**Motor-driven guillotine shear for sheet metal, 3 m wide**

**Who needs it**
- Sheet-metal shops that cut full sheets to size with one operator. Hand-fed shears of this width tie up a second person behind the machine.

**What it must do**
- Cut standard 3000 x 1500 mm sheets across their full width: mild steel from 1 to 3 mm (400 N/mm²), stainless up to 2 mm (700 N/mm²).
- Finish a stroke, from start to blade back at the top, within 3 s. Duty is about 300 cuts in one shift.
- Cut pieces to a set length of up to 600 mm. The operator sets and reads the length from the front.
- Bring the cut pieces, up to 42 kg, back to the operator's side.
- Carry the sheet for at least 1 m in front of the blade, with an operator leaning 800 N on the outer end.
- Let the blade gap be matched to the sheet without tools.

**Where it goes**
- Indoor workshop with scale and dust.
- Floor space 4.2 x 3.0 m at most, doors shut.
- Mass 3.5 t at most, for the customers' cranes.
- Sheets arrive on roller tables 920 mm high; the work surface must be level with them.
- Supply: 400 V three-phase from a five-pole 32 A socket; compressed air at 6 bar.

**Safety**
- No finger may reach the blades from the front: opening 6 mm at most (ISO 13857).
- No access from the rear while it runs.
- The machine moves only while the operator commands it.

**Business**
- 60 machines a year.
- Selling price about €40,000, so making cost below €22,000.
- Choice of processes and suppliers is open.

# The design

Axes: x runs along the blade from its middle, y = 0 is the lower cutting edge, z is height above the floor. All sizes are in mm.

**What the cut demands**

1. **A blade raked by 1.41°.** A level blade would shear 3000 x 3 at 320 N/mm² (0.8 x 400) at once: 2.9 MN. A raked one cuts only a short wedge: 0.5 x 3² x 320 / tan 1.41° = 58.5 kN. Stainless of 2 mm needs 0.5 x 2² x 560 / tan 1.41° = 45.5 kN. A rake of 3° halves the force to 27.5 kN, but its stroke grows to about 190. The crank torque then hardly falls (2.6 against 2.9 kNm), and narrow strips twist more.

2. **A stroke of 100.** The blade is 3264 long, so its edge rises 80 from end to end. With 12 of opening at the low end, the high end still crosses by 8.

3. **Each end must take nearly the whole load.** The cut travels from right to left. With pull rods at x = ±1676 and a sheet laid against a fence at 1630, one rod carries up to 58.5 x 3306 / 3352 = 57.7 kN.

**Keeping both ends of the beam level**

4. **Eccentrics, not hydraulics.** Two cylinders, each sized for 55 to 60 kN at 160 bar, need about 29 l/min and 7.8 kW to make the stroke in 1.5 s. They also need a control that keeps them level while the load wanders. Two eccentrics of 50 throw on one crank line are level by construction.

5. **Two gearmotors of 3 kW, joined by a tube.** The cut takes 58.5 kN x 0.05 m = 2.9 kNm, or about 3.4 with friction. The pair gives 2.15 kNm steadily and 4.7 kNm at pull-out. The overload lasts about 0.7 s, and 300 strokes are only 12 minutes of running a day. With a single motor at one end, 2.9 kNm would pass through the 88.9 x 6 tube and twist it 1.8°, or 1.6 at the far rod. Two motors halve that. Each eccentric sits between two bearings.

**Holding a gap of tenths of a millimetre**

6. **A box beam.** I assume a cutting thrust of 10 to 20 % of the force, up to 11.7 kN, which pushes the blades apart. The 40 mm beam plate alone (260 high at mid-span, I = 1.4e6 mm⁴ across) would bow about 30. A folded 10 mm box behind it, with a 15 mm floor, brings I to about 250e6 and the bow to about 0.18. A solid slab of equal stiffness would weigh 1.5 t, too much of the 3.5 t allowed.

7. **A boxed table and a crowning screw.** Bed plate, deck, apron and floor form a closed tube that resists twist. An M16 screw behind the apron pushes the middle of the bed towards the upper blade, against two ties.

8. **Gap levers.** The beam slides in bronze on two ground guide bars. Each bar hangs on a shaft 0.35 eccentric; turning its lever ±15° moves the gap from 0.07 to 0.25. A wing screw locks it. The guides lean 1.5°, so the blade draws back as it falls.

**Measuring and returning the piece**

9. **A back gauge that rides on the beam.** A stop fixed to the frame would leave the piece wedged between stop and blade. This one draws back 2.6 over the stroke. A handwheel on the beam drives two screws of 8 lead; a digital indicator shows the length. A motorised gauge would add an axis and its control, so the cost aim rules it out.

10. **A tilting support table.** A 1 mm sheet overhanging by 600 droops about 70 and would pass under the stops, which reach 25 below the sheet. Seventeen bars carry it, with ramps that begin 200 behind the blade. The stops pass between and beside the bars. After the cut the table tilts 25° and the piece slides down a 30° chute to the front. Rear delivery would need a stacking aisle and send the operator round the machine. Two 50 mm air cylinders give 2 x 1180 N x 0.27 m = 640 Nm; the heaviest piece and the bars need about 330 Nm.

**Fingers, hands and sheets**

11. **The hold-down is also the front guard.** It stands 6 above the table at its ends and 5.5 in the middle. The falling beam lets two springs press it down: 2 x 48 N/mm x 34.5 = 3.3 kN on 3 mm sheet, plus its weight.

12. **Five milled arms carry the sheet** to 1148 in front of the edge. With 800 N on the tip, the section at the deck's lip sees about 77 N/mm²; S235 yields at 235. The M6 screw at the tail holds 800 x 711 / 367 = 1.55 kN.

13. **A perforated cage with a roof and one interlocked door closes the rear.** The two-channel pedal must stay pressed. Releasing it cuts the motors, closes their spring brakes and locks the support table.

**Making sixty a year**

- Nothing is cast to our own pattern and there are no press tools; the cost aim wouldn't carry them.
- Frame and beam: flame- and laser-cut S235 and S355, welded, then milled and bored. The upper blade's seat gets run-out notches; guide seats are milled in one pass.
- Blades: D2, milled, hardened and ground, with wide screw holes that allow for growth.
- Crank shafts, gap shafts and wrist pins: turned and ground 42CrMo4. Pull-rod bushes, sliders and gibs: CuSn12.
- Chute and most guards: laser-cut or punched DC01, folded and powder coated.
- Bought: gearmotors, bearings, lead screws, bevel boxes, belt, indicator, cylinders, valve, switchgear, foot switch, hinges and locks.

**Order of assembly**

1. Weld, machine and paint the frame; fit the lower blade.
2. Lower in the rods with their eccentrics, then push each crank shaft in from outside.
3. Fit gearmotors, hubs and torque tube; rings fill its end play.
4. Build the beam aside, lower it in, slide the guide bars down between its jaws and pin the rods.
5. Fit the bars beside the hold-down, then arms, table plates, hold-down, covers and chute.
6. Add the gauge, then the support table with its packers.
7. Put up the cage; fit cabinet and air unit; wire, hang both doors, screw on the roof, then set gap and top stop.

**Check against the brief**

- Full-width cut: met by calculation; fences stand 3260 apart, and the pull-out torque of 4.7 kNm exceeds the 3.4 that the cut takes with friction.
- Stroke time: met, 2.4 s at 25 rpm. The table then needs an estimated 0.7 s to rise; to be tested.
- Motor heating at 300 cuts a shift: to be tested.
- Length setting: met, 0 to 750, from the front.
- Return of 42 kg pieces: torque met; sliding to be tested.
- Front support: met, 1148 and 800 N.
- Tool-free gap: not shown. The levers give 0.07 to 0.25 at the ends, but the estimated float of 0.08 could let the blades touch at 0.07. Closer guides or a larger least gap must be worked out before release. That and mid-span are to be tested.
- Floor space: met, under 3.8 x 2.7 m with the foot switch.
- Mass: about 3.15 t by estimate; to be weighed.
- Work height: met, 920.
- Scale and dust: cabinet, motors and switches are specified to IP 54, and guides and rails have wipers. How long these keep scale out isn't shown; to be tested.
- Supply: met; the motors draw 2 x 6.4 A, and the air side works at 6 bar.
- Front opening: only just reached in front of the blades: 6.0 as drawn leaves nothing for tolerances, so the hold-down must sit lower by their sum. Met beside the hold-down: 43 would stay open at each end, with only the rod in front of it and the blades' ends 45 away, where ISO 13857 asks for at least 120. A 40 mm square bar, screwed to each side plate, leaves gaps of 5 at most. Met at the left sight slot in the hood's top: it is 20 wide, and the raised blade's edge lies as little as 101 below it, again less than 120. A clear polycarbonate strip closes it to 5 at the beam. Missed through the delivery opening: round the bed's foot the blades lie only about 430 + 360 = 790 from the apron, within an arm's 850. A light curtain across that opening must stop blade and table. How it lets the sliding piece pass but not an arm, and whether the blade then stops in time, is still to be worked out.
- Rear access: met by the cage, its roof and its interlock, except at the floor. There 60 stays open under the kick rails and the door, and the tilted support bars come within 600 of it, where ISO 13857 asks for 850. Rails and door must reach down to 20 above the floor. Under the side plates 20 stays open too, and the pull rods' big ends pass about 55 behind their outer faces, where ISO 13857 asks for 120. A strip must close that gap. The cage is only about 1.4 m high, and the ends of the gauge's rails move within 150 of it, so an arm would reach them over an open top. At the sides the ends of the stop bar pass at about 110 behind the panels. Slots of 18 would need 120 there (ISO 13857), so they are 12 wide, which needs 100; the roof's slots keep that distance too. One slot in each panel stays 18 for the air hose, 500 below the stop bar. Stopping time is to be tested.
- Hold-to-run: met for the blade and for the table's fall and rise. The pedal's relay feeds both coils of the table's valve, as the table would otherwise rise with no foot on the pedal. This keeps the foot down about 0.7 s longer.
- Making cost: not costed, so staying below €22,000 isn't shown; bought parts, welding and machining must be priced first. The hand-wound gauge, cut-and-welded structure and bought drives serve it.

**Weak spots**

- One crown setting can't suit every sheet. Enough crown for 3 mm could close the smallest gap, so the middle must be checked with feelers. The crown must stay below 0.07 less what play takes from that gap, perhaps all of it; on 3 mm sheet the middle then opens 0.18 - 0.07 = 0.11 or more beyond the ends. This stays open: it needs a stiffer beam, or a crown that is set by hand for each sheet.
- The rated cut lifts the beam's middle by about 1.8 (58.5 kN, 3352 span, I = 123e6). The blades' overlap absorbs it.
- Play in guides and bushes lets the gap float by an estimated 0.08.
- Whether the hold-down grips 3 mm sheet firmly enough is to be tested.

**Where a hand still gets in**

The model that follows has no light curtain at the delivery opening. That holds up its release.

design.py (build123d, millimetres) builds the pieces and their assembly, and ends with product, the parts list, where each made piece names the folder of its shop programs. Its other words: bodies: what moves as one, the first standing still; joins: how the copies of a body hold; joints: a tree, each at 0 in the pose drawn; stops: copies that meet at the end of a range; loops: pins that close a linkage; couples: gears, screws, belts and cables; followers: pushed along until they touch; springs: their two ends; order: each copy with the way it comes from, and how far; show: about six seconds of the product at work; yearly: how many are made in a year; spec: the ratings, loads, sizes and flows of such a product; drives: what moves each axis; tools: tool points with their payload; harnesses: wires and cables with their ends, holds and runs, cut to length. Part 1 of 8:

FILE: design.py
"""Motorised guillotine shear, 3140 x 3 mm, with hand-wound back gauge and front delivery.

x runs along the blade from its middle, y = 0 is the lower cutting edge, z = 0 the floor.
Places are given for the right side; the left one mirrors it.
"""
from functools import cache
from math import acos, asin, atan2, cos, degrees, hypot, radians, sin, tan

from build123d import *


PX, NX, PY, NY, PZ, NZ = (1, 0, 0), (-1, 0, 0), (0, 1, 0), (0, -1, 0), (0, 0, 1), (0, 0, -1)
ORIGIN = (0, 0, 0)
SIDES = (-1, 1)
CUT = Mode.SUBTRACT


def point(frame, x, y, z):
    return tuple((frame * Pos(x, y, z)).position)


def on(frame, y, z):
    """(y, z) of a place in a frame that is slanted about x."""
    return point(frame, 0, y, z)[1:]


def polar(radius, angle):
    return radius * cos(radians(angle)), radius * sin(radians(angle))


def bolt_circle(d, count, start=0):
    return [polar(d / 2, start + 360 * k / count) for k in range(count)]


def spaced(count, pitch):
    return [(k - (count - 1) / 2) * pitch for k in range(count)]


# ---------------------------------------------------------------- sizes

# Fasteners: clearance hole, socket head, hexagon and its height, key, button head
CLEAR = {3: 3.4, 4: 4.5, 5: 5.5, 6: 6.6, 8: 9, 10: 11, 12: 13.5}
HEAD = {4: 7, 5: 8.5, 6: 10, 8: 13, 10: 16, 12: 18}
HEXAGON = {6: (10, 4), 8: (13, 5.3), 10: (16, 6.4), 12: (18, 7.5), 16: (24, 10)}
SOCKET = {3: 2, 4: 2.5, 5: 3, 6: 4, 8: 5, 10: 6, 12: 8}
BUTTON = {3: 5.7, 4: 7.6, 5: 9.5, 6: 10.5, 8: 14}
COUNTERBORE = {m: m + 1 for m in HEAD}  # depth
WASHER_T = {6: 1.6, 8: 1.6, 12: 2.5}  # ISO 7089
WIDE_WASHER_T = 1.5
RIVET_NUT = {4: (6, 10, 5), 6: (9, 13, 7), 8: (11, 17, 9)}  # hole, length as set, length of thread

# Frame
TABLE_Z, DECK_Z, DECK_T = 920, 890, 10
FRAME_X, SIDE_T = 1720, 25
SHEET_T = 1.5  # of guards, covers and cabinet
OUTER_X = FRAME_X + SIDE_T
FRONT_Y, BACK_Y, LIP_Y = -425, 340, -437
APRON_Z, APRON_T, CHEEK_TOP = 470, 10, 914
UPRIGHT_Y, UPRIGHT_Z = -57, 1282
LEAN_ANGLE, LEG_ANGLE, CHUTE_ANGLE = 1.5, 7.5, 30
LEAN = Pos(0, 0, TABLE_Z) * Rot(LEAN_ANGLE, 0, 0) * Pos(0, 0, -TABLE_Z)  # the blade draws back as it falls
UP = (0, *polar(1, 90 + LEAN_ANGLE))
AFT = (0, *polar(1, LEAN_ANGLE))
LEG = Pos(0, FRONT_Y, APRON_Z) * Rot(LEG_ANGLE, 0, 0)  # the front of the legs, from the apron down
KNEE = -312
CHUTE = Pos(0, *on(LEG, 0, KNEE)) * Rot(CHUTE_ANGLE, 0, 0)  # the chute's face, from its knee up
FOOT_T, FOOT_X, FOOT_Y, LEVEL_SCREW = 20, 1770, (-326, 265), 60
BED_Y, BED_T, BED_Z = -41, 40, 560
RIB_X, RIB_T, RIB_SNIPE, BELLY_Z, BELLY_T = spaced(4, 800), 10, 15, 570, 8
CROWN_Z, CROWN_SCREW = 681, 50
CROWN_TIP = FRONT_Y + APRON_T + CROWN_SCREW
CROWN_X, CROWN_Y, CROWN_D, CROWN_H = 100, CROWN_TIP - 22, 40, 50
TRUSS_X, TRUSS_W, TRUSS_T = 1500, 40, 12
TRUSS_SLOPE = (BED_Y - CROWN_Y) / (TRUSS_X - CROWN_X)
CHUTE_T, CHUTE_TUBE_BACK, CHUTE_RIB_BACK, CHUTE_LEAD_Y = 3, 640, 580, 550  # up the slope
CHUTE_LENGTH, NAPE_Z = CHUTE_TUBE_BACK + CHUTE_T, 465  # crest and bearing plates leave a hand 100 under the lowered support table (ISO 13854)
FRONT_TUBE_W, FRONT_TUBE_WALL = 60, 5
FRONT_TUBE = (CHUTE_T + FRONT_TUBE_W / 2, -352)  # centre, on the legs
CHUTE_TUBE_W, CHUTE_TUBE_H, CHUTE_TUBE_WALL = 120, 40, 4
CHUTE_TUBE, CHUTE_TUBE_FOOT = (CHUTE_TUBE_BACK - CHUTE_TUBE_W / 2, -CHUTE_T - CHUTE_TUBE_H / 2), -CHUTE_T - CHUTE_TUBE_H  # centre and underside, on the chute
CABLE_HOLE, CABLE_HOLE_D = (180, 655), 50
TYPE_PLATE, TYPE_PLATE_SIZE = (OUTER_X, -195, 660), (95, 125)

# Blades
BLADE_L, BLADE_H, BLADE_T, BLADE_BEVEL = 3264, 70, 20, 1
BLADE_BORE, BLADE_RECESS, BLADE_SUNK, BLADE_SCREW = 17, 28, 11, 30  # a blade floats 2.5 each way on its screws
BLADE_HOLES = [(x, 0, -BLADE_H / 2) for x in spaced(21, 160)]
RAKE, GAP, OPENING = 1.41, 0.16, 12
LOWER_BLADE = Pos(0, 0, TABLE_Z)
UPPER_BLADE = Pos(0, GAP, TABLE_Z + OPENING + BLADE_L / 2 * sin(radians(RAKE))) * Rot(0, RAKE, 0) * Rot(180, 0, 0)

# Blade beam and guides, along the lean
BEAM_X, END_T, BEAM_TOP, BEAM_Y, BEAM_T = 1637, 20, 1245, 1, 40
BEAM_PLATE_TOP = BEAM_TOP - 1
BOX_T, BOX_R, BOX_Y, BOX_Z, BOX_FLOOR_T, BOX_RIB_X = 10, 15, 325, 1030, 15, spaced(3, 800)  # the thick, level floor balances the top: the beam bends straight up
BOX_ROOT, BOX_BROW = (on(LEAN, BEAM_Y + BEAM_T, z - 1)[0] for z in (BOX_Z, BEAM_TOP - BOX_T))  # where floor and top meet the plate
BOX_FLOOR, FLOOR_NOTCH = Pos(0, BOX_ROOT, BOX_Z), (95, 110)  # a spanner reaches each thrust screw through its notch
BLADE_STAND = 12  # how far the upper blade stands below its beam
RUN_OUT_X, RUN_OUT_H = 1615, BLADE_H + 8  # notches in which the seat's cutter of 32 runs out, short of the beam's ends
JAW_X, JAW_T, JAW_Y, JAW_Z = (BEAM_X + END_T, 1715), 20, (4, 117), (725, 1240)
GUIDE_X, GUIDE_Y, GUIDE_W, GUIDE_Z = 1700, 70, 70, (890, 1252)
SLIDER_T, SLIDER_L, SLIDER_Z, SLIDER_HOLES, SLIDER_SUNK, SHIM_T = 10, 240, 1105, spaced(3, 90), 1, 1
GIB_Y, GIB_DIMPLE_D, GIB_DIMPLE = GUIDE_Y + GUIDE_W / 2 + SLIDER_T, 16.2, 3  # its back, and the seats of its screws
GUIDE_T, GUIDE_L, GUIDE_PLAY, GUIDE_BORE = 38, GUIDE_Z[1] - GUIDE_Z[0] - 0.2, 0.02, 28
GUIDE_SEAT, GUIDE_SEAT_R = 2, 10  # block and cap lie on seats that are milled in one pass in the welded frame
THRUST_Z, THRUST_L, THRUST_TIP, THRUST_THREAD, THRUST_PLAY = 1075, 64, 5, 58, 0.1  # inside the box, above the sheet all through the stroke
GREASE_Z, GREASE_GROOVE, WIPER_Z, WIPER_W, WIPER_SEAT = 25, (4, 196, 1), spaced(2, 220), 6, 4.5
CAP_X, CAP_Z = 1672, (GUIDE_Z[1] + UPRIGHT_Z) / 2
BLOCK_W, BLOCK_H = 68, 60
BLOCK_DOWELS, CAP_DOWELS = [(GUIDE_Y + y, GUIDE_Z[0] - BLOCK_H / 2) for y in spaced(2, 44)], [(y, CAP_Z) for y in (2, 260)]
BLOCK_HOLES = [(GUIDE_Y + y, GUIDE_Z[0] - BLOCK_H / 2 + z) for y in spaced(2, 44) for z in spaced(2, 30)]
EYE_Y, BEAM_EYE, EYE_BOSS_D, EYE_BOSS_H = 148, (900, 106), 40, 20  # eye bolts, over the centres of mass of the machine and of the beam
CAP_HOLES = [(y, CAP_Z) for y in (-30, 35, 105, 300)]
SIDE_GUARD_X, SIDE_GUARD_Y, SIDE_GUARD_TOP, SIDE_GUARD_FOOT, SIDE_GUARD_T = CAP_X - 4, (-5, 332), 1467, 60, 3
SIDE_GUARD_HOLES = [(BEAM_X - 17, sum(SIDE_GUARD_Y) / 2 + y) for y in spaced(3, 105)]
JAW_COVER_X, JAW_COVER_Y, JAW_COVER_Z, JAW_COVER_T = JAW_X[0] + 4, JAW_Y[0] - 5, JAW_Z[1] - 102, 3  # it hides the jaw's top all through the stroke
JAW_COVER_HOLES = [(x, -44) for x in (1683, 1708)]
GAP_THROW, GAP_SWING, POINTER_R = 0.35, 15, 90  # the levers set the gap from 0.07 to 0.25
LIMIT_R, LIMIT_D, LIMIT_DEPTH = 24, 6, 12  # the pin that ends a lever's swing
GAP_TICKS = [[polar(POINTER_R + r, angle - 90) for r in (12, 20)] for angle in spaced(5, 4.5)]
TICK_W, TICK_DEPTH = 1, 0.5
LEVER_PIN_Z, LEVER_Z, LEVER_HUB_D, POINTER_T = 1299, 1321, 32, 8
GAP_JOURNAL, GAP_D, GAP_PLAY, GAP_SHAFT_Z = 20, 25, 0.03, (-22, LEVER_PIN_Z + 8 - GUIDE_Z[0])  # ground to f7
JOURNAL_BUSH_D, JOURNAL_BUSH_L, GUIDE_BUSH_L = 23, 20, 50

# Drive
THROW, ROD_L, WRIST_Z, SHAFT_D, SHAFT_CHAMFER, CENTRE_DEPTH = 50, 510, 775, 60, 1.5, 4
GREASE_WAY = SLIDER_Z - THROW - GUIDE_Z[0]  # a hole across each guide bar joins the gib's groove to the slider's all through the stroke
SHAFT = on(LEAN, GUIDE_Y, WRIST_Z - ROD_L - THROW)
ROD_X, ROD_T, ECCENTRIC_D, BIG_END_D, WRIST_D = 1676, 30, 180, 200, 40
ECCENTRIC_HUB, TRACK_W, TRACK_PLAY, RING_T, RING_HOLES = 96, ROD_T + 2, 0.2, 6, [(THROW + x, y) for x, y in bolt_circle(140, 3)]
BIG_END_WALL, SMALL_END_D, SMALL_END_W, WRIST_L, PULLER_DEPTH = 30, 50, 36, JAW_X[1] - BEAM_X, 20
BIG_END_PRESS, SMALL_END_PRESS = (0.1, 0.09), (0.06, 0.05)  # a bush's interference, and by how much its bore closes when it is pressed in
WRIST_PLAY, WRIST_FLAT = 0.04, (WRIST_D / 2 - 2, 10)
BEARING_D, BEARING_W, BEARING_FLOAT = 110, 34, 2  # BS2-2212, the sealed 22212; only the right inner one is held lengthwise
INNER_X, INNER_T, HOUSING_X, SHOULDER, SEAT_FIT = 1570, 30, 1704, 4, 0.02
HOUSING_D, HOUSING_FLANGE_D, HOUSING_FLANGE_T, HOUSING_CIRCLE = 130, 176, 8, 152
HOUSING_RECESS = HOUSING_FLANGE_D + 0.5
SEAT_X, SPACER_X = INNER_X + INNER_T - SHOULDER, ROD_X + TRACK_W / 2
ECCENTRIC_X, ECCENTRIC_BORE, SHAFT_PULLER = SEAT_X + HOUSING_X - SPACER_X, 65, (16, 32)
WEB_T, WEB_Z, WEB_H = 15, FOOT_T + 5, 250
WEB_Y = (-160, BACK_Y - WEB_T)
HOUSING_HOLES, JACK_HOLES = bolt_circle(HOUSING_CIRCLE, 6), bolt_circle(HOUSING_CIRCLE, 2, 90)
COVER_HOLES, BEARING_COVER_D, BEARING_COVER_T, BEARING_RING_T, SPACER_D = bolt_circle(136, 4, 45), 160, 16, 10, 72
GEAR_X, GEAR_W, GEAR_HUB, GEAR_HOLES = 1410, 220, 240, bolt_circle(170, 4, 45)
TORQUE_ARM, TORQUE_ANGLE, TORQUE_ARM_W, TORQUE_ARM_T, TORQUE_ARM_R, TORQUE_EYE_R = 280, 45, 90, 15, 105, 60
TORQUE_PIN_D, TORQUE_BUSH_D, TORQUE_BUSH_L, TORQUE_BOSS_D, TUBE_D, TUBE_WALL = 40, 70, 70, 90, 88.9, 6
TORQUE_PIN, TORQUE_BUSH_X = polar(TORQUE_ARM, TORQUE_ANGLE), GEAR_X + (GEAR_W + TORQUE_ARM_T + TORQUE_BUSH_L) / 2
HUB_X, HUB_D, HUB_L, FLANGE_D, FLANGE_T, FLANGE_CIRCLE = 1170, 100, 120, 165, 20, 135
FLANGE_HOLES, FLANGE_DOWELS, FLANGE_DOWEL_D = bolt_circle(FLANGE_CIRCLE, 6, 30), bolt_circle(FLANGE_CIRCLE, 2), 12
FITTING_T = 3
FLANGE_X = HUB_X - FITTING_T - FLANGE_T
KEY_X, KEY_L = (HUB_X + HUB_L / 2, GEAR_X, (ECCENTRIC_X + SPACER_X) / 2), (110, 200, 80)
KEY_W, KEY_H, KEY_FLOOR, KEY_ROOF = 18, 11, SHAFT_D / 2 - 7, SHAFT_D / 2 + 4.4  # DIN 6885
HUB_KEY_FLOOR, HUB_KEY_ROOF = (r + (ECCENTRIC_BORE - SHAFT_D) / 2 for r in (KEY_FLOOR, KEY_ROOF))
HUB_KEYS = [Rot(0, 0, 90 * s) for s in SIDES]  # two to each eccentric, across its throw
SHAFT_SEATS = [(d, start - HUB_X, end - HUB_X) for d, start, end in (  # g6 in hub, gearbox and eccentric, m6 in the bearings
    (SHAFT_D - SEAT_FIT, HUB_X + 1, SEAT_X - BEARING_W), (SHAFT_D + SEAT_FIT, SEAT_X - BEARING_W, SEAT_X),
    (ECCENTRIC_BORE - SEAT_FIT, SEAT_X, HOUSING_X), (SHAFT_D + SEAT_FIT, HOUSING_X, HOUSING_X + BEARING_W))]
CAM_X, CAM_R, CAM_D, CAM_T = 1262, 98, 130, 12
SENSOR_X, SENSOR_T, SENSOR_ANGLES, SENSOR_GAP, SENSOR_NUT = 1240, 3, (60, 20), 3, 4
SENSORS = [tuple(a + b for a, b in zip(on(CHUTE.inverse(), *SHAFT), polar(CAM_R, angle))) for angle in SENSOR_ANGLES]
SENSOR_SCREWS = [(SENSOR_X - 20, CHUTE_LEAD_Y + y, CHUTE_TUBE_FOOT) for y in spaced(2, 24)]
LEAD_NOTCH, LEAD_NOTCH_W = (CHUTE_LEAD_Y, CHUTE_TUBE_FOOT - 26), 20
SHAFT_GUARD_L, SHAFT_GUARD_R = GEAR_X - GEAR_W / 2, 135  # its walls stand so far from the shaft's axis
SHAFT_GUARD_X, SHAFT_GUARD_HOLES, SHAFT_GUARD_Y = spaced(2, SHAFT_GUARD_L + 1), spaced(3, 600), CHUTE_RIB_BACK + 20
CHUTE_SCREW_X = [middle + x for middle in SHAFT_GUARD_X for x in SHAFT_GUARD_HOLES]
SHAFT_GUARD_SCREWS = [(x, SHAFT_GUARD_Y, CHUTE_TUBE_FOOT) for x in CHUTE_SCREW_X]
BASE_TUBE_W, BASE_TUBE_H, BASE_TUBE_WALL = 100, 250, 5
BASE_TUBE_BACK, BASE_TUBE_TOP = SHAFT[0] - SHAFT_GUARD_R - SHEET_T, 290
CHUTE_RIB_X, CHUTE_RIB_T = spaced(5, 648), 8
LEAD_SLOT, LEAD_SLOT_W, LEAD_SLOT_L = (CHUTE_LEAD_Y, CHUTE_TUBE_FOOT - 22), 11.5, CHUTE_RIB_BACK - CHUTE_LEAD_Y

# Hold-down
HOLD_X, HOLD_Y, HOLD_T, HOLD_Z = 1677, -54, 20, (930, 1110)
HOLD_LIFT, HOLD_CAMBER, RUBBER_T, HOLD_BACK = 5.5, 0.5, 4, -9  # its middle touches first, and the springs bend it straight
HOLD_FOOT_T, SIGHT_Y, SIGHT_X = 8, -24, [(-1600, -1050), (-750, 750), (1050, 1600)]  # the cut line is seen through slots 20 wide, clear of the lifters
HOOD_X, HOOD_Y, HOOD_T, HOOD_R, HOOD_KNEE, HOOD_ROOT = 1675, -126, 3, 9, 1027, 965
HOOD_END_X, HOOD_STAY_Z, LAMP_Z, LAMP_GLAND = HOOD_X - 6, 1057, 1020, (1643, -22, HOLD_Z[1] + HOOD_T)
PULL_X, PULL_Y, PULL_D, PULL_Z = 1700, -75, 20, (660, 1090)
PULL_THREAD, PULL_PLAY = 16, 0.06
LUG_Z, LUG_H, LUG_BACK = 1033, 30, -52
ARM_BLOCK_Z, ARM_BLOCK_Y, ARM_BLOCK_H, ARM_BLOCK_HOLES = 988, -102, 50, (1609, 1639)
BLOCK_COLLAR_D, BLOCK_COLLAR_H, ROD_PIN_L = 36, 12, 36
SPRING_TOP, SPRING_L = DECK_Z - DECK_T - LUG_H, 128
SPRING_D, SPRING_SEAT_Z, SPRING_SEAT_T, ROD_BUSH_D = 35, SPRING_TOP - SPRING_L, 8, PULL_D + 3
LIFTER_X, LIFT_Z, LIFTER_T, LIFTER_H = 900, 1092, 20, 25
LIFTER_Z = on(LEAN.inverse(), HOLD_BACK, LIFT_Z)[1] - LIFTER_H / 2
LIFTER_HOLES = spaced(2, 34)
END_GUARD_W, END_GUARD_Y, END_GUARD_Z, END_GUARD_HOLES = 40, -31, (TABLE_Z + 1, 1133), (960, 1095)  # beside the hold-down, up to the jaw cover
SIGHT_STRIP_T, SIGHT_SCREW_Y, SIGHT_SCREW_X = 3, HOLD_Y + HOLD_T / 2, [sum(SIGHT_X[0]) / 2 + x for x in spaced(4, 180)]

# Support arms and table plates
ARM_X, ARM_W, ARM_TIP, ARM_END, ARM_Z = (-1600, -820, 0, 820, 1600), 60, -1120, BED_Y - 1, DECK_Z - DECK_T
SLOT_X = (14, 14, 14, 14, -14)
SLOT_W, SLOT_ROOM, SLOT_FLOOR, SLOT_ROOF = 10, 16, TABLE_Z - 17, TABLE_Z - 10  # T-slot 10, DIN 650
DOWEL_Y, DOWEL_L, DOWEL_PROUD = -80, 14, 5  # upright in the deck; an arm lifts off its dowel under the raised hold-down
ARM_SCREW_Y, ARM_SCREW_Z, ARM_SCREW_ROOM = -70, SLOT_FLOOR - COUNTERBORE[6], 11.5  # holds the arm's tail down against a load on its tip; sunk under the slot's floor, behind the flip stop's screw and pawl
ARM_SCREWS = [(arm + x, ARM_SCREW_Y) for arm, x in zip(ARM_X, SLOT_X)]
CLIP_Y, CLIP_W, CLIP_T = -462, 50, 12
CLIP_SPAN, CLIP_RELIEF = (-12, LIP_Y - CLIP_Y), 1
END_CAP_L, END_CAP_LEAD, END_CAP_HOLES = 28, (16, 5), [(x, 895) for x in spaced(2, 31)]
FENCE_X, FENCE_T, FENCE_Z, FENCE_HOLES = ARM_X[-1] + ARM_W / 2, 12, (892, 937), [(y - 745, 908) for y in spaced(6, 115)]
FINGER_GAP = 6  # the widest opening before the blades (ISO 13857)
FENCE_NOTCH_X, FENCE_NOTCH_H = (FENCE_X - FINGER_GAP / 2, FENCE_X + FENCE_T + FINGER_GAP / 2), FENCE_Z[1] + FINGER_GAP - HOLD_Z[0]  # in the hold-down
DRAW_SCREW = (-225, 900)  # it pulls the squaring arm against the two screws that push
SQUARE_SCREWS = [(DRAW_SCREW[0] + y, DRAW_SCREW[1]) for y in spaced(2, 240)]
FLIP_Y, FLIP_Z, FLIP_REST, FLIP_SCREW, FLIP_NECK, PAWL_SLOT = -520, 914, 12, -39, 9.6, (4.2, (-29, 18))
FLIP_ENDS = (-48, 12)
SCALE_W, SCALE_T = 20, 1
SCALE_TICKS = [(-y, 16 if y % 100 == 0 else 10 if y % 50 == 0 else 6) for y in range(50, -ARM_TIP, 10)]  # place, length
OUTER_PLATE, OUTER_PLATE_SIZE, OUTER_PLATE_T = (1225, -276.5), (536, 453), 3
BEARER_X, BEARER_HOLES = spaced(2, 357), spaced(2, 250)
BEARER_L = 410
INNER_PLATE, INNER_PLATE_SIZE, PLATE_T, PEG_X = (405, -233), (525, 328), 2, spaced(2, 300)

# Chute and leg covers
COVER_X, COVER_T, SKIRT_X = 1648, 3, 1632
STAY_L = FRAME_X - COVER_X - COVER_T
STAYS = [(-350, 197), (-392, 452), (-30, 480)]
WALL_END, WALL_SILL, WALL_HEEL = JAW_Y[1] + JAW_T + 3, 500, on(CHUTE, CHUTE_RIB_BACK, -10)  # the beam's end stops 125 above the sill
ROD_GUARD_Z, ROD_GUARD_HOLES, PILLAR_L, PILLAR_STUD = (280, 750), [(175, 725), (200, 440), (315, 330)], 70, 10
ROD_SHUTTER_X, ROD_SHUTTER_W, ROD_SHUTTER_Z, ROD_SHUTTER_T = JAW_X[0] + 1, 148, WALL_SILL - 15, 2
ROD_SHUTTER_FLANGE, ROD_SHUTTER_HOLES = 130, [(BEAM_X + END_T / 2, GUIDE_Y + y) for y in spaced(2, 100)]
COVER_SCREW = (1658, 0, -366)
STOP_X, STOP_L, STOP_T, STOP_HOLES = spaced(4, 800), 636, 4, [(x, 0, -348) for x in spaced(3, 300)]
STOP_POCKET, BUFFER_L, BUFFER_T, BUFFER_H = (-33, 34), 600, 15, 30  # the pocket's corner, from the screws, and the rubber in it
STOP_SCREWS = [(centre + x, y, z) for centre in STOP_X for x, y, z in STOP_HOLES]

# Back gauge
GAUGE_TRAVEL, GAUGE_SET, LEAD = 750, 300, 8
COLUMN_X, COLUMN_Y, COLUMN_W, COLUMN_WALL, COLUMN_TOP, BASE_T = 1290, 140, 80, 5, 1464, 6
WHEEL_Z, CROSS_Z = 1390, 1200
WHEEL = Pos(COLUMN_X, COLUMN_Y, WHEEL_Z)
CLAMP_X, COUNTER_X, WHEEL_X, WHEEL_HUB = 40, 58, 132, 36  # from the column's middle
COUNTER_PIN_Z, SLEEVE_SCREW, COLUMN_SCREW = 30, WHEEL_X - COUNTER_X - 3, 9
COUNTER_FACE, DISPLAY = Pos((WHEEL_X - COUNTER_X) / 2, -23, 39.5) * Rot(degrees(atan2(31, 14)), 0, 0), (-24, 24, 0, 11)
BASE_HOLES = [(x, y) for x in spaced(2, 100) for y in spaced(2, 50)]
BELT_WINDOW, HAND_HOLE, HAND_HOLE_SIZE = (-20, 20, -32, 32, 6), (1215, 105), (250, 140)
GEAR_COVER_LAP = 20
GEAR_COVER_HOLES = [(x, y, 0) for x in spaced(2, 200) for y in spaced(2, HAND_HOLE_SIZE[1] + GEAR_COVER_LAP)]
CLAMP_W, CLAMP_HOLES, CLAMP_THREAD = 60, [(y, 38) for y in spaced(2, 36)], ((COUNTER_X - CLAMP_X) / 2, 0, -17)
CLAMP_LEVER, CLAMP_DROOP, CLAMP_SLIT = (CLAMP_X + CLAMP_THREAD[0], -CLAMP_W / 2, CLAMP_THREAD[2]), 10, (4, (-50, 20))
WHEEL_D, WHEEL_KEY, PULLEY_W, PULLEY_FLAT = 13.95, (5, 25, 4), 25, (6, 12)  # key: width, length, floor; flat: floor, length
BELT_R, BELT_T, BELT_W, BELT_RISE = 23.5, 1.75, 15, (WHEEL_Z - CROSS_Z) / 2
IDLER_Y, IDLER_SLOT, IDLER_D, IDLER_W, IDLER_BORE, IDLER_FIT = 15, (10, 20), 26, 16, 10, 0.004  # two bearings 6000 on a seat k5
IDLER_GROOVE, IDLER_GROOVE_W, IDLER_TIP = 8, 1.1, IDLER_W / 2 + 4  # for DIN 6799
IDLER, IDLER_SEAT = WHEEL * Pos(0, IDLER_Y, -BELT_RISE) * Rot(0, 90, 0), COLUMN_WALL - COLUMN_W / 2
RAIL_X, RAIL_Z, RAIL_D, RAIL_PLATE = 1150, 1145, 50, 15
CARRIAGE_W, CARRIAGE_L, RAIL_WIPER = 70, 180, (60, 7)
RAIL_PAD_T, RAIL_FLANGE = 12, (-70, 70, -33, 75, 5)
RAIL_SEAT = BOX_Y + RAIL_PAD_T
RAIL_Y = (RAIL_SEAT + RAIL_PLATE, RAIL_SEAT + RAIL_PLATE + CARRIAGE_L + GAUGE_TRAVEL)
SCREW_JOURNAL, SCREW_COLLAR_Y, SCREW_COLLAR_L = 13.96, RAIL_Y[1] + RAIL_PLATE + 0.05, 12
SCREW_RISE = CROSS_Z - RAIL_Z
RAIL_HOLES = spaced(2, 28)
RAIL_FLANGE_HOLES = [(x, z) for x in spaced(2, 104) for z in (-5, 58)]
CARRIAGE_HOLES = [(y, z) for y in (30, CARRIAGE_L - 30) for z in (-28, 32)]
NUT_Y, NUT_L, NUT_D, RAIL_BUSH_D, SCREW_HOLE = CARRIAGE_L - 45, 40, 36, RAIL_D + 5, 24
CARRIAGE_Z, RAIL_BUSH_Y, RAIL_BUSH_L, RAIL_HOLE = (-38, 82), RAIL_WIPER[1] + 2, 30, RAIL_D + 1
SCREW_NIPPLE = (0, NUT_Y - 10, CARRIAGE_Z[1])
BEVEL_MOUTH = COLUMN_Y + 45  # where the lead screws plug in
BEVEL_W, BEVEL_HOLES = 70, [(x, y) for x in spaced(2, 50) for y in spaced(2, 50)]
BEVEL_IN_L, BEVEL_OUT_L, CROSS_HEX, SCREW_HEX, HEX_PLAY, COLLAR_L = 76, 32, 14, 12, 0.05, 10
FLAT = (*polar(1, 30), 0)  # the way that a flat of the hexagon shaft faces
STOP_TUBE, STOP_TUBE_W, STOP_TUBE_H, GAUGE_ARM_T = (385, 1070), 80, 60, 15  # the tube stays above the raised support table all through the stroke
BAR_PITCH, SHOE_L, SHOE_T, SHOE_Z, FINGER_T = 200, 166, 8, (TABLE_Z - 25, TABLE_Z + 8), 8  # fingers and shoes pass between its bars
SHOE_X, END_SHOE_X, END_SHOE_L = spaced(16, BAR_PITCH), FENCE_X - 5, 16
FACE_T, FACE_SUNK, FACE_HOLES, END_FACE_HOLES = 4.5, 0.3, [(x, 906) for x in spaced(2, 110)], [(0, 903), (0, 914)]  # the screws lie under the sheet's line
FINGER_X = [*SHOE_X, -END_SHOE_X, END_SHOE_X]
FACE_SCREWS = [(middle + x, z) for middle in FINGER_X for x, z in (FACE_HOLES if middle in SHOE_X else END_FACE_HOLES)]
SHUTTER_W, SHUTTER_T, SHUTTER_Z, RAIL_WINDOW_Z = 148, 2, (1190, 1355), BEAM_TOP + 2

# Tilting support table
PIVOT, FORK, CYLINDER_FOOT = (920, 824), (625, 750), (950, 375)
BAR_X, BAR_W, BAR_H, BAR_WALL, BAR_ENDS = spaced(17, BAR_PITCH), 20, 50, 2, (280 - PIVOT[0], 40)
RAMP_L, RAMP_T, RAMP_DROP, RAMP_TIP, RAMP_TENON, RAMP_PLAY = 80, 12, 25, 4, 45, 0.2  # its tip lies 25 under the sheet, and swings clear of the longest piece in the chute
GLIDE_W, GLIDE_T, GLIDE_LEAD, GLIDE_SUNK, GLIDE_HOLES = BAR_W, 5, 30, 1, [sum(BAR_ENDS) / 2 + y for y in spaced(5, 155)]
GLIDE_SCREW, GLIDE_PILOT = (4.2, 13), 3.3
GLIDE_NOSE = GLIDE_T / tan(radians(GLIDE_LEAD))
OUTRIGGER_T, PACKER_T, PIVOT_TUBE_W, FORK_LUG_T = 12, 3, 80, 15
OUTRIGGER_X, OUTRIGGER_Y, OUTRIGGER_Z = FRAME_X - PACKER_T - OUTRIGGER_T, 240, (570, 905)  # its inner face, and its lap on the side plate
BAR_Z = PIVOT[1] + (PIVOT_TUBE_W + BAR_H) / 2
CYLINDER_X, CYLINDER_STROKE, CYLINDER_LUG_T, CLEVIS_W, FORK_W = 700, 125, 30, 60, 32
CYLINDER_TUBE_Z, CYLINDER_TUBE_W, CYLINDER_TUBE_WALL = 295, 80, 4
CYLINDER_TUBE_TOP = CYLINDER_TUBE_Z + CYLINDER_TUBE_W / 2
OUTRIGGER_DOWELS, OUTRIGGER_DOWEL_DEPTH = [(291, z) for z in (600, 870)], 18
OUTRIGGER_HOLES = [(y + aside, z) for aside in spaced(2, 54) for y, z in OUTRIGGER_DOWELS]
PIVOT_HOLES, PIVOT_D, PIVOT_L, PIVOT_FLANGE_T, PIVOT_BUSH_D, PIVOT_PLUG_T = spaced(2, 44), 25, 44, 6, 32, 20
PIVOT_BUSH_T, PIVOT_SHIM_T, PIVOT_PLAY = 2.5, 4, 0.5  # up to 8 of shim rings a side take up what the two weldments differ by
TILT_X = OUTRIGGER_X - PIVOT_SHIM_T - PIVOT_PLAY - PIVOT_BUSH_T - PIVOT_PLUG_T
VALVE, VALVE_HOLES, VALVE_PORTS, CYLINDER_PORTS = (1000, CYLINDER_FOOT[0], CYLINDER_TUBE_TOP), spaced(2, 36), spaced(4, 18), (45, 241)
PISTON_Z, ROD_SHOULDER, VALVE_H, VALVE_CHECK_Y = 220, 170 + 2 * CYLINDER_STROKE, 24, 34
BARREL_W, REED_SLOT = 64, [(6.5, 3.4), (5.1, 5)]  # the T-slot's room and neck: width, height over its floor
REED_SCREW, REED_L, REED_H = (14, REED_SLOT[1][1] - BARREL_W / 2, PISTON_Z - 24), 24, 11
CYLINDER_L, TILT_ARM, TILT_BASE = (hypot(a[0] - b[0], a[1] - b[1]) for a, b in ((FORK, CYLINDER_FOOT), (FORK, PIVOT), (PIVOT, CYLINDER_FOOT)))
CYLINDER_WAY = (0, *((a - b) / CYLINDER_L for a, b in zip(FORK, CYLINDER_FOOT)))
TILT_OUT, TILT_IN = (degrees(acos((TILT_ARM**2 + TILT_BASE**2 - length**2) / (2 * TILT_ARM * TILT_BASE))) for length in (CYLINDER_L, CYLINDER_L - CYLINDER_STROKE))
TILT, CUT_TILT = TILT_OUT - TILT_IN, 5  # to deliver the piece, and to give way to it during the cut

# Guards and cage
CAGE_X, CAGE_Y, CAGE_TOP, TOP_GUARD_T = OUTER_X, 1442, 1420, 2
POST_W, POST_WALL, POST_Z, DOOR_POST_TOP = 60, 3, (6, 1417), 1410
PANEL_W, PANEL_D, PANEL_Z, KICK_Z = CAGE_Y - POST_W - BACK_Y, SIDE_T - 1, (130, 1420), (60, 124)
PANEL_HOLES, KICK_HOLE, BRACKET_HOLES = (200, 520, 950, 1235), 92, (1343, 1392)
CAGE_HEIGHTS, FLANGE_HOLE = (*PANEL_HOLES, KICK_HOLE), SIDE_T / 2
CAGE_SCREW_X, POST_HOLE = CAGE_X - FLANGE_HOLE, POST_W / 2 - FLANGE_HOLE
ROOF_Y, ROOF_D, ROOF_BORDER, ROOF_PITCH = (BACK_Y + CAGE_Y) / 2, 40, 80, spaced(2, 800)  # its slots lie 100 from the gauge's shutters
ROOF_FRONT = [(x, BACK_Y + FLANGE_HOLE) for x in (100, 850, 1600)]
ROOF_REST = [(CAGE_SCREW_X, BACK_Y + PANEL_W / 2 + y) for y in ROOF_PITCH] + [(CAGE_X - POST_W - PANEL_W / 2 + x, CAGE_Y - FLANGE_HOLE) for x in ROOF_PITCH]
ROOF_SEAM = [(ROOF_Y + y, CAGE_TOP + ROOF_D / 2) for y in spaced(3, 500)]
MESH, MESH_PITCH, HOSE_SLOT_H = (148, 12), (162, 30), 18  # slots of 12 need 100 to what moves behind them (ISO 13857)
HOSE_SLOT = (CAGE_X - SHEET_T / 2, BACK_Y + PANEL_W / 2 - 2.5 * MESH_PITCH[0], sum(PANEL_Z) / 2 - 13 * MESH_PITCH[1])  # the air hose enters the cage here
POST_Y, CORNER_X = CAGE_Y - POST_W / 2, CAGE_X - POST_W / 2
DOOR_POST_X = CORNER_X - POST_W - PANEL_W
DOOR_X, DOOR_D, DOOR_Z = DOOR_POST_X - POST_W / 2 - 5, 20, (KICK_Z[0], DOOR_POST_TOP)
DOOR_HINGE, DOOR_HINGE_Z = (-DOOR_X - 5.5, CAGE_Y + 5), (300, 1200)
LATCH_X, LATCH_Z, HANDLE_Z, HANDLE_H, HANDLE_HOLES = DOOR_X - 35, 1120, 980, 40, spaced(2, 120)
DOOR_SWING = 180 - degrees(asin((HANDLE_H - 10) / (LATCH_X - DOOR_HINGE[0] - 10)))  # until the handle meets the corner post
SWITCH_Y, SWITCH_Z, SWITCH_H, SWITCH_HOLES, TARGET_X = -6, 1320, 25, spaced(2, 60), DOOR_X - 14
CREASE_Z, BRACKET_T, TOP_GUARD_HOLES = 1345, 3, [(1708, 1360), (1696, 1392)]
GUARD_TUBE_X, GUARD_TUBE_W, GUARD_TUBE_H = 1680, 60, 40
HINGE_GROOVE, HINGE_CLIP_T, LOCK_DEPTH = 30.1, 0.7, 28  # for DIN 6799
BRACKET_SCREWS = TOP_GUARD_HOLES + [(CAGE_SCREW_X, z) for z in BRACKET_HOLES]

# Cabinet, from its inner lower front corner
CABINET = Pos(OUTER_X + 10, 40, 620)
CAB_D, CAB_W, CAB_H, CAB_FRAME, SPACER_L = 130, 298, 616, 4, 10
CAB_DOOR = CAB_D + CAB_FRAME + 1 + DOOR_D
GASKET_T, GASKET_SEAT = 4, CAB_D + CAB_FRAME + 3  # the foam is squeezed by a quarter
BOND_STUDS = [((100, 225, SHEET_T), PZ, PX), ((CAB_DOOR - SHEET_T, 255, 150), NX, PY)]  # for the door's earth lead
FRAME_STUDS = [(point(CABINET, SHEET_T, 60, 40), PX, PY), ((FRAME_X, 215, 560), NX, PY)]  # for the frame's
DEVICE_HOLE, GLAND_HOLE, PANEL_NUT, PANEL_T, DIN_H = 22.5, 12.5, 4, 4, 7.5
STUD_SEAT, RING_LUG_T = 6, 1
CAB_HINGE, CAB_HINGE_Z, CAB_LOCK = (CAB_D - 1, CAB_W + 5), (90, CAB_H - 90), (32, CAB_H / 2)
DOOR_PLUGS = spaced(2, 446)  # they close the spare holes over and under the lock
CAB_HOLES = [(y, z) for y in (74, 255) for z in (132, 575)]
STOP_BUTTON, MAIN_SWITCH, STROKE_COUNTER, LAMP_ELBOW = (77, 0, 497), (74, 0, 270), (80, 0, 565), (32, 0, 562)
RESET_BUTTON, KEY_SWITCH, LAMP_BUTTON, SELECTOR, BLANK = (76, 0, 443), (76, 0, 391), (76, 0, 339), (46, 0, 206), (98, 0, 206)
DEVICES = [STOP_BUTTON, RESET_BUTTON, KEY_SWITCH, LAMP_BUTTON, SELECTOR]
COUNTER_HOLES, STROKE_WINDOW = spaced(2, 40), (-22, 22, -10, 10)
PEDAL_GLAND, AIR_GLAND = (72, 26, 0), (58, 72, 0)
INLET, INLET_T, INLET_HOLES = (68, CAB_W, 60), 10, [(x, z) for x in spaced(2, 60) for z in spaced(2, 60)]
PANEL_X, DIN_Y, DIN_L, DIN_HOLES = SHEET_T + SPACER_L + PANEL_T, 164, 202, spaced(2, 170)
DUCT_W, DUCT_H, DUCT_PITCH, DUCT_TOP = 25, 60, 17, CAB_H - 6
ROW_H, WIRE_ROOM = (90, 58, 100, 48), 20  # the tallest device on each rail, and the room between its terminals and the duct
DUCT_Z = [DUCT_TOP - DUCT_W / 2 - sum(h + 2 * WIRE_ROOM + DUCT_W for h in ROW_H[:k]) for k in range(len(ROW_H))]
DIN_Z = [z - WIRE_ROOM - (DUCT_W + h) / 2 for z, h in zip(DUCT_Z, ROW_H)]
RISER_Y, RISER_Z, RISER_L = DIN_Y + (DIN_L + DUCT_W) / 2 + 1, (DUCT_Z[0] + DUCT_Z[-1]) / 2, DUCT_Z[0] - DUCT_Z[-1] + DUCT_W
TERMINALS, TERMINAL_PITCH, TERMINAL_H, EARTH_STUD = 33, DUCT_PITCH / 3, ROW_H[-1], (SHEET_T, 235, 30)
TERMINAL_GROUPS, SHOULDER_H = [(1, 9), (10, 3), (13, 3), (16, 9), (25, 9)], 46  # first way and count of those whose wires share a slot of the duct
GEAR = {  # name: rail, width, height, depth, places from the rail's middle
    "Control breaker": (0, 18, 85, 68, (-90,)), "Power supply": (0, 35, 90, 84, (-63,)), "Motor breaker": (0, 45, 90, 75, (-22, 24)), "Main breaker": (0, 53, 85, 68, (74,)),
    "Reversing contactor": (1, 90, 58, 100, (-17,)), "Contactor": (1, 45, 58, 100, (68,)),
    "Safety relay": (2, 22.5, 100, 100, (-51, -21)), "Logic relay": (2, 108, 90, 56, (46,)), "Terminal strip": (3, TERMINALS * TERMINAL_PITCH, TERMINAL_H, 48, (0,))}

# Air unit and foot switch
AIR_FACE, AIR_BACK, AIR_PORT_Z = 20, 23, -6  # from the middle of the regulator
AIR, AIR_HOLES = (OUTER_X + AIR_BACK, 45, 515), [(y, 14) for y in spaced(2, 56)]
G14, G18 = (13.16, 1.337), (9.73, 0.907)  # pipe threads G1/4 and G1/8: diameter, pitch
DUMP_L, DUMP_END, DUMP_STROKE, DRAIN_Z = 46, 8, 8, -101
TEE_L, TEE_BRANCH, PRESSURE_LEAD = 38, (0, 18, 16), (-11, 0, 34)
PEDAL = Pos(-538, -1130, 0) * Rot(0, 0, -16)
PEDAL_PIVOT, PEDAL_SWING, PEDAL_ENTRY = (105, 30), 8, (0, 220, 22)

# Cables and hoses, and the saddles that they are tied to
MOTOR_LEAD, LAMP_LEAD, DOOR_LEAD, SENSOR_LEAD = 9.5, 7, 5.2, 4.6
CONDUIT_D, TRUNK_D, HOSE_D, SADDLE_H, SADDLE_FOOT = 20, 21, 8, 9, 2.5
MESH_TIES, MESH_TIE_Z = spaced(6, MESH_PITCH[0])[::-2], sum(PANEL_Z) / 2 - 10.5 * MESH_PITCH[1]  # on bars between the cage's slots
OUTRIGGER_TIES = [(308, CABLE_HOLE[1], 0), (650, 445, -30), (970, MESH_TIE_Z, 0)]  # y, z, slope
TUBE_TIES, POST_TIES, CHUTE_TIES = (1540, 1215, 770, 100, -560, -1220), (595, 885, 1175), (1400, 1190)
FEED_TIES, HOSE_TIES = (1500, 1200), (500, 0, -500)


# ---------------------------------------------------------------- features and places

def at(place, way=PZ, across=None):
    """A place whose z points that way."""
    return Location(Plane(origin=place, x_dir=across, z_dir=way))


def upright(place, way):
    """A place on a wall: z points that way, y up."""
    return at(place, way, Vector(PZ).cross(Vector(way)))


def row(places, way=PZ, across=None):
    return [at(place, way, across) for place in places]


def handed(side, vector):
    return side * vector[0], vector[1], vector[2]


def pair(places, way=PZ, across=None):
    """The places on the left side, then on the right."""
    return [at(handed(s, place), handed(s, way), across) for s in SIDES for place in places]


def shifted(x, y=0, z=0):
    return [Pos(s * x, y, z) for s in SIDES]


def copies(piece, places, frame=Pos()):
    return [frame * place * piece for place in places]


def bar(x0, x1, y0, y1, z0, z1, mode=Mode.ADD, frame=Pos()):
    with Locations(frame * Pos((x0 + x1) / 2, (y0 + y1) / 2, (z0 + z1) / 2)):
        Box(abs(x1 - x0), abs(y1 - y0), abs(z1 - z0), mode=mode)


def boss(d, length, places=(ORIGIN,), way=PZ, mode=Mode.ADD):
    with Locations(*row(places, way)):
        Cylinder(d / 2, length, align=(Align.CENTER, Align.CENTER, Align.MIN), mode=mode)


def drill(d, depth, places=(ORIGIN,), way=PZ):
    boss(d, depth, places, way, CUT)


def countersink(m, depth, places, way, below=0):
    """Clearance holes for ISO 10642 screws, whose heads lie so far below the face."""
    drill(CLEAR[m], depth, places, way)
    with Locations(*row(places, way)):
        Cone(1.12 * m + below, m / 2, 0.62 * m + below, align=(Align.CENTER, Align.CENTER, Align.MIN), mode=CUT)


def counterbore(m, depth, places, way):
    """Clearance holes for ISO 4762 screws, whose heads lie 1 below the face."""
    drill(CLEAR[m], depth, places, way)
    drill(HEAD[m] + 1.5, COUNTERBORE[m], places, way)


def lead_in(d, z0, z1, size=1):
    """Chamfers both mouths of a bore along z."""
    with Locations(at((0, 0, z0)), at((0, 0, z1), NZ)):
        Cone(d / 2 + size, d / 2, size, align=(Align.CENTER, Align.CENTER, Align.MIN), mode=CUT)


def hexagon(across, z0, z1, mode=Mode.ADD):
    with BuildSketch(Plane.XY.offset(z0)) as sketch:
        RegularPolygon(across / 2, 6, major_radius=False)
    extrude(sketch.sketch, z1 - z0, dir=PZ, mode=mode)


def outline(plane, corners):
    """A sketch through corners (u, v) or (u, v, radius)."""
    with BuildSketch(plane) as sketch:
        with BuildLine():
            Polyline(*[corner[:2] for corner in corners], close=True)
        make_face()
        for u, v, radius in (corner for corner in corners if len(corner) == 3):
            fillet(sketch.vertices().sort_by_distance((u, v, 0))[0], radius)
    return sketch.sketch


def along_x(corners, x0, x1, mode=Mode.ADD):
    extrude(outline(Plane.YZ.offset(x0), corners), x1 - x0, dir=PX, mode=mode)


def along_y(corners, y0, y1, mode=Mode.ADD):
    extrude(outline(Plane.XZ.offset(-y0), corners), y1 - y0, dir=PY, mode=mode)


def along_z(corners, z0, z1, mode=Mode.ADD, frame=Pos()):
    plane = Plane(frame).offset(z0)
    extrude(outline(plane, corners), z1 - z0, dir=plane.z_dir, mode=mode)


def turn(corners, mode=Mode.ADD):
    """A body of revolution about z through corners (r, z)."""
    revolve(outline(Plane.XZ, corners), Axis.Z, mode=mode)


def rectangle(u0, u1, v0, v1, *radius):
    return [(u0, v0, *radius), (u1, v0, *radius), (u1, v1, *radius), (u0, v1, *radius)]


def centred(w, h, *radius):
    return rectangle(-w / 2, w / 2, -h / 2, h / 2, *radius)


def folded(path, t, r):
    """The section of a sheet that lies to the left of path, bent at its corners (u, v) with the inner radius r, or at (u, v, radius)."""
    path, inner = [Vector(*corner[:2]) for corner in path], [(*corner, r)[2] for corner in path]
    ways = [(b - a).normalized() for a, b in zip(path, path[1:])]
    near, far = [], []
    for corner, r, before, after in zip(path, inner, ways[:1] + ways, ways + ways[-1:]):
        other = corner + Vector(PZ).cross(before + after) * (t / (1 + before.dot(after)))
        radii = ((), ()) if before == after else ((r + t,), (r,)) if before.cross(after).Z > 0 else ((r,), (r + t,))
        near.append((corner.X, corner.Y, *radii[0]))
        far.append((other.X, other.Y, *radii[1]))
    return near + far[::-1]


def box_tube(w, h, wall, start, end, along=along_x):
    along(centred(w, h, 2 * wall), start, end)
    along(centred(w - 2 * wall, h - 2 * wall, wall), start, end, CUT)


def keyseat(width, length, floor, z, height, mode=CUT):
    """A round-ended key or its seat on the +x side of a shaft along z (DIN 6885 A)."""
    with BuildSketch(Plane.YZ.offset(floor)) as sketch:
        with Locations((0, z)):
            SlotOverall(length, width, rotation=90)
    extrude(sketch.sketch, height, dir=PX, mode=mode)


def screw_flat(floor, length, z):
    """A flat for a set screw on the +x side of a shaft along z."""
    bar(floor, 2 * floor, -floor, floor, z - length / 2, z + length / 2, CUT)


def slot(width, start, end, depth, way):
    """A round-ended slot between two centres, sunk that way."""
    start, end = Vector(start), Vector(end)
    with BuildSketch(Plane((start + end) / 2, end - start, way)) as sketch:
        SlotCenterToCenter((end - start).length, width)
    extrude(sketch.sketch, depth, dir=way, mode=CUT)


def pan(w, h, depth, t, angle=90):
    """A sheet w x h on z = 0 whose four edges are folded up to depth, with relieved corners."""
    out, up = polar(1, angle)
    setback, leg = 2 * t * tan(radians(angle / 2)), (depth - t * out) / up
    bar(setback - w / 2, w / 2 - setback, setback - h / 2, h / 2 - setback, 0, t)
    for reach, run, turns in ((h / 2, w / 2 - setback, (0, 180)), (w / 2, h / 2 - setback, (90, 270))):
        with BuildPart(mode=Mode.PRIVATE) as flange:
            along_x(folded([(reach - setback - t, 0), (reach, 0), (reach + leg * out, leg * up)], t, t), -run, run)
            inside = Plane((0, reach - setback + t * up, 2 * t - t * out), PX, (0, -up, out))
            root, rim = run + t * up - 0.2, run + t * up - 0.2 + (leg - setback) * out
            extrude(outline(inside, [(-root, 0), (root, 0), (rim, leg - setback), (-rim, leg - setback)]), t, dir=-inside.z_dir)
        with Locations(*[Rot(0, 0, a) for a in turns]):
            add(flange.part)

def perforate(w, h, border):
    """Guard slots over a sheet w x h that lies on z = 0."""
    with GridLocations(*MESH_PITCH, *(int((size - 2 * border) // pitch) for size, pitch in zip((w, h), MESH_PITCH))):
        Box(*MESH, 2 * SHEET_T, mode=CUT)


def mirrored(piece):
    with BuildPart() as p:
        add(piece)
        mirror(about=Plane.YZ, mode=Mode.REPLACE)
    return p.part


def ring(bore, d, length):
    with BuildPart() as p:
        boss(d, length)
        drill(bore, length)
    return p.part


def block(x0, x1, y0, y1, z0, z1):
    with BuildPart() as p:
        bar(x0, x1, y0, y1, z0, z1)
    return p.part


# ---------------------------------------------------------------- frame and table

def guide_seats():
    """The outlines of the seats for the guide block and the cap."""
    r, half = GUIDE_SEAT_R, BLOCK_W / 2 + 5
    seats = (rectangle(GUIDE_Y - half, GUIDE_Y + half, GUIDE_Z[0] - BLOCK_H - 5, GUIDE_Z[0] + 5), rectangle(UPRIGHT_Y - 2 * r, BACK_Y + 3 * r, GUIDE_Z[1] - 0.5, UPRIGHT_Z + 2 * r))
    return [[(*on(LEAN, *corner), r) for corner in seat] for seat in seats]


@cache
def side_plate():
    toe = FRONT_Y + (APRON_Z - FOOT_T) * tan(radians(LEG_ANGLE))
    top_y, top_z = on(LEAN, UPRIGHT_Y, UPRIGHT_Z)
    with BuildPart() as p:
        along_x([(toe, FOOT_T), (BACK_Y, FOOT_T), (BACK_Y, top_z + (BACK_Y - top_y) * tan(radians(LEAN_ANGLE))), (top_y, top_z),
                 (UPRIGHT_Y, CHEEK_TOP, 12), (FRONT_Y, CHEEK_TOP), (FRONT_Y, APRON_Z)], 0, SIDE_T)
        bar(0, SIDE_T, FRONT_Y, LUG_BACK, LUG_Z, LUG_Z + LUG_H, CUT)
        for seat in guide_seats():
            along_x(seat, 0, GUIDE_SEAT, CUT)
        counterbore(10, SIDE_T, [point(LEAN, SIDE_T, *hole) for hole in CAP_HOLES + BLOCK_HOLES], NX)
        drill(HOUSING_D, SIDE_T, [(0, *SHAFT)], PX)  # for the outer bearing's housing, H7
        drill(HOUSING_RECESS, HOUSING_FLANGE_T, [(SIDE_T, *SHAFT)], NX)
        drill(8, SIDE_T, [point(LEAN, 0, *hole) for hole in BLOCK_DOWELS + CAP_DOWELS], PX)
        drill(8, SIDE_T, [(0, SHAFT[0] + y, SHAFT[1] + z) for y, z in HOUSING_HOLES], PX)
        drill(12, 22, [(0, *hole) for hole in OUTRIGGER_HOLES], PX)
        drill(8, OUTRIGGER_DOWEL_DEPTH, [(0, *hole) for hole in OUTRIGGER_DOWELS], PX)
        drill(6, 14, [(0, *hole) for hole in ROD_GUARD_HOLES], PX)
        drill(10, SIDE_T, [(0, *hole) for hole in SQUARE_SCREWS], PX)
        drill(CLEAR[8], SIDE_T, [(0, *DRAW_SCREW)], PX)
        drill(CLEAR[8], SIDE_T, [(0, END_GUARD_Y, z) for z in END_GUARD_HOLES], PX)
        drill(6, 18, [(CAGE_SCREW_X - FRAME_X, BACK_Y, z) for z in CAGE_HEIGHTS], NY)
    return p.part


def make_left_side():
    return mirrored(side_plate())


def make_right_side():
    with BuildPart() as p:
        add(side_plate())
        drill(CABLE_HOLE_D, SIDE_T, [(0, *CABLE_HOLE)], PX)
        drill(8, 20, [(SIDE_T, *on(CABINET, *hole)) for hole in CAB_HOLES], NX)
        drill(5, 14, [(SIDE_T, AIR[1] + y, AIR[2] + z) for y, z in AIR_HOLES], NX)
    return p.part


def make_foot():
    with BuildPart() as p:
        along_z([(-72, -42), (27, -42, 20), (27, 58, 20), (0, 82, 20), (-72, 82)], -FOOT_T / 2, FOOT_T / 2)
        drill(16, FOOT_T, [(0, 0, -FOOT_T / 2)])
        drill(14, FOOT_T, [(0, 45, -FOOT_T / 2)])  # for an M12 floor anchor
    return p.part


def blade_bar(length):
    """The blade's section, with its cutting edge on the x axis: both narrow faces fall away from their edges."""
    with BuildPart() as p:
        along_x([(0, 0), (-BLADE_T, -BLADE_BEVEL), (-BLADE_T, BLADE_BEVEL - BLADE_H), (0, -BLADE_H)], -length / 2, length / 2)
    return p.part


def make_blade():
    """The ledge of its seat locates it. Its wide holes allow for growth in hardening, and for a packing strip on the ledge once it is reground."""
    with BuildPart() as p:
        add(blade_bar(BLADE_L))
        drill(BLADE_BORE, BLADE_T, BLADE_HOLES, NY)
        drill(BLADE_RECESS, BLADE_SUNK, BLADE_HOLES, NY)  # the heads lie 1.5 below the face that the other blade passes
    return p.part


def make_bed_plate():
    with BuildPart() as p:
        bar(-FRAME_X, FRAME_X, BED_Y, BED_Y + BED_T, BED_Z - TABLE_Z, 0)
        add(blade_bar(2 * FRAME_X), mode=CUT)
        bar(-FRAME_X, FRAME_X, -BLADE_T, 0, -BLADE_H / 2, 0, CUT)
        drill(12, -BED_Y, BLADE_HOLES, NY)
    return p.part


def make_deck():
    with BuildPart() as p:
        bar(-FRAME_X, FRAME_X, LIP_Y, BED_Y, 0, DECK_T)
        drill(PULL_D + 5, DECK_T, [(s * PULL_X, PULL_Y, 0) for s in SIDES])
        drill(8, DECK_T, [(x, DOWEL_Y, 0) for x in ARM_X])
        drill(6, DECK_T, [(*hole, 0) for hole in ARM_SCREWS])
        drill(10, DECK_T, [(s * INNER_PLATE[0] + x, INNER_PLATE[1], 0) for s in SIDES for x in PEG_X])
    return p.part


def make_apron():
    with BuildPart() as p:
        bar(-FRAME_X, FRAME_X, 0, APRON_T, 0, ARM_Z - APRON_Z)
        drill(22, APRON_T, [(0, 0, CROWN_Z - APRON_Z)], PY)
    return p.part


def make_table_rib():
    front, foot = FRONT_Y + APRON_T, BELLY_Z + BELLY_T - ARM_Z
    with BuildPart() as p:
        along_x([(front, -RIB_SNIPE), (front, foot), (BED_Y, foot), (BED_Y, -RIB_SNIPE), (BED_Y - RIB_SNIPE, 0), (front + RIB_SNIPE, 0)], -RIB_T / 2, RIB_T / 2)
        for y in (CROWN_Y + (x - CROWN_X) * TRUSS_SLOPE for x in RIB_X if x > 0):  # the crown ties pass freely
            slot(2 * TRUSS_T, *[(-RIB_T / 2, y + s * TRUSS_W / 2, CROWN_Z - ARM_Z) for s in SIDES], RIB_T, PX)
    return p.part
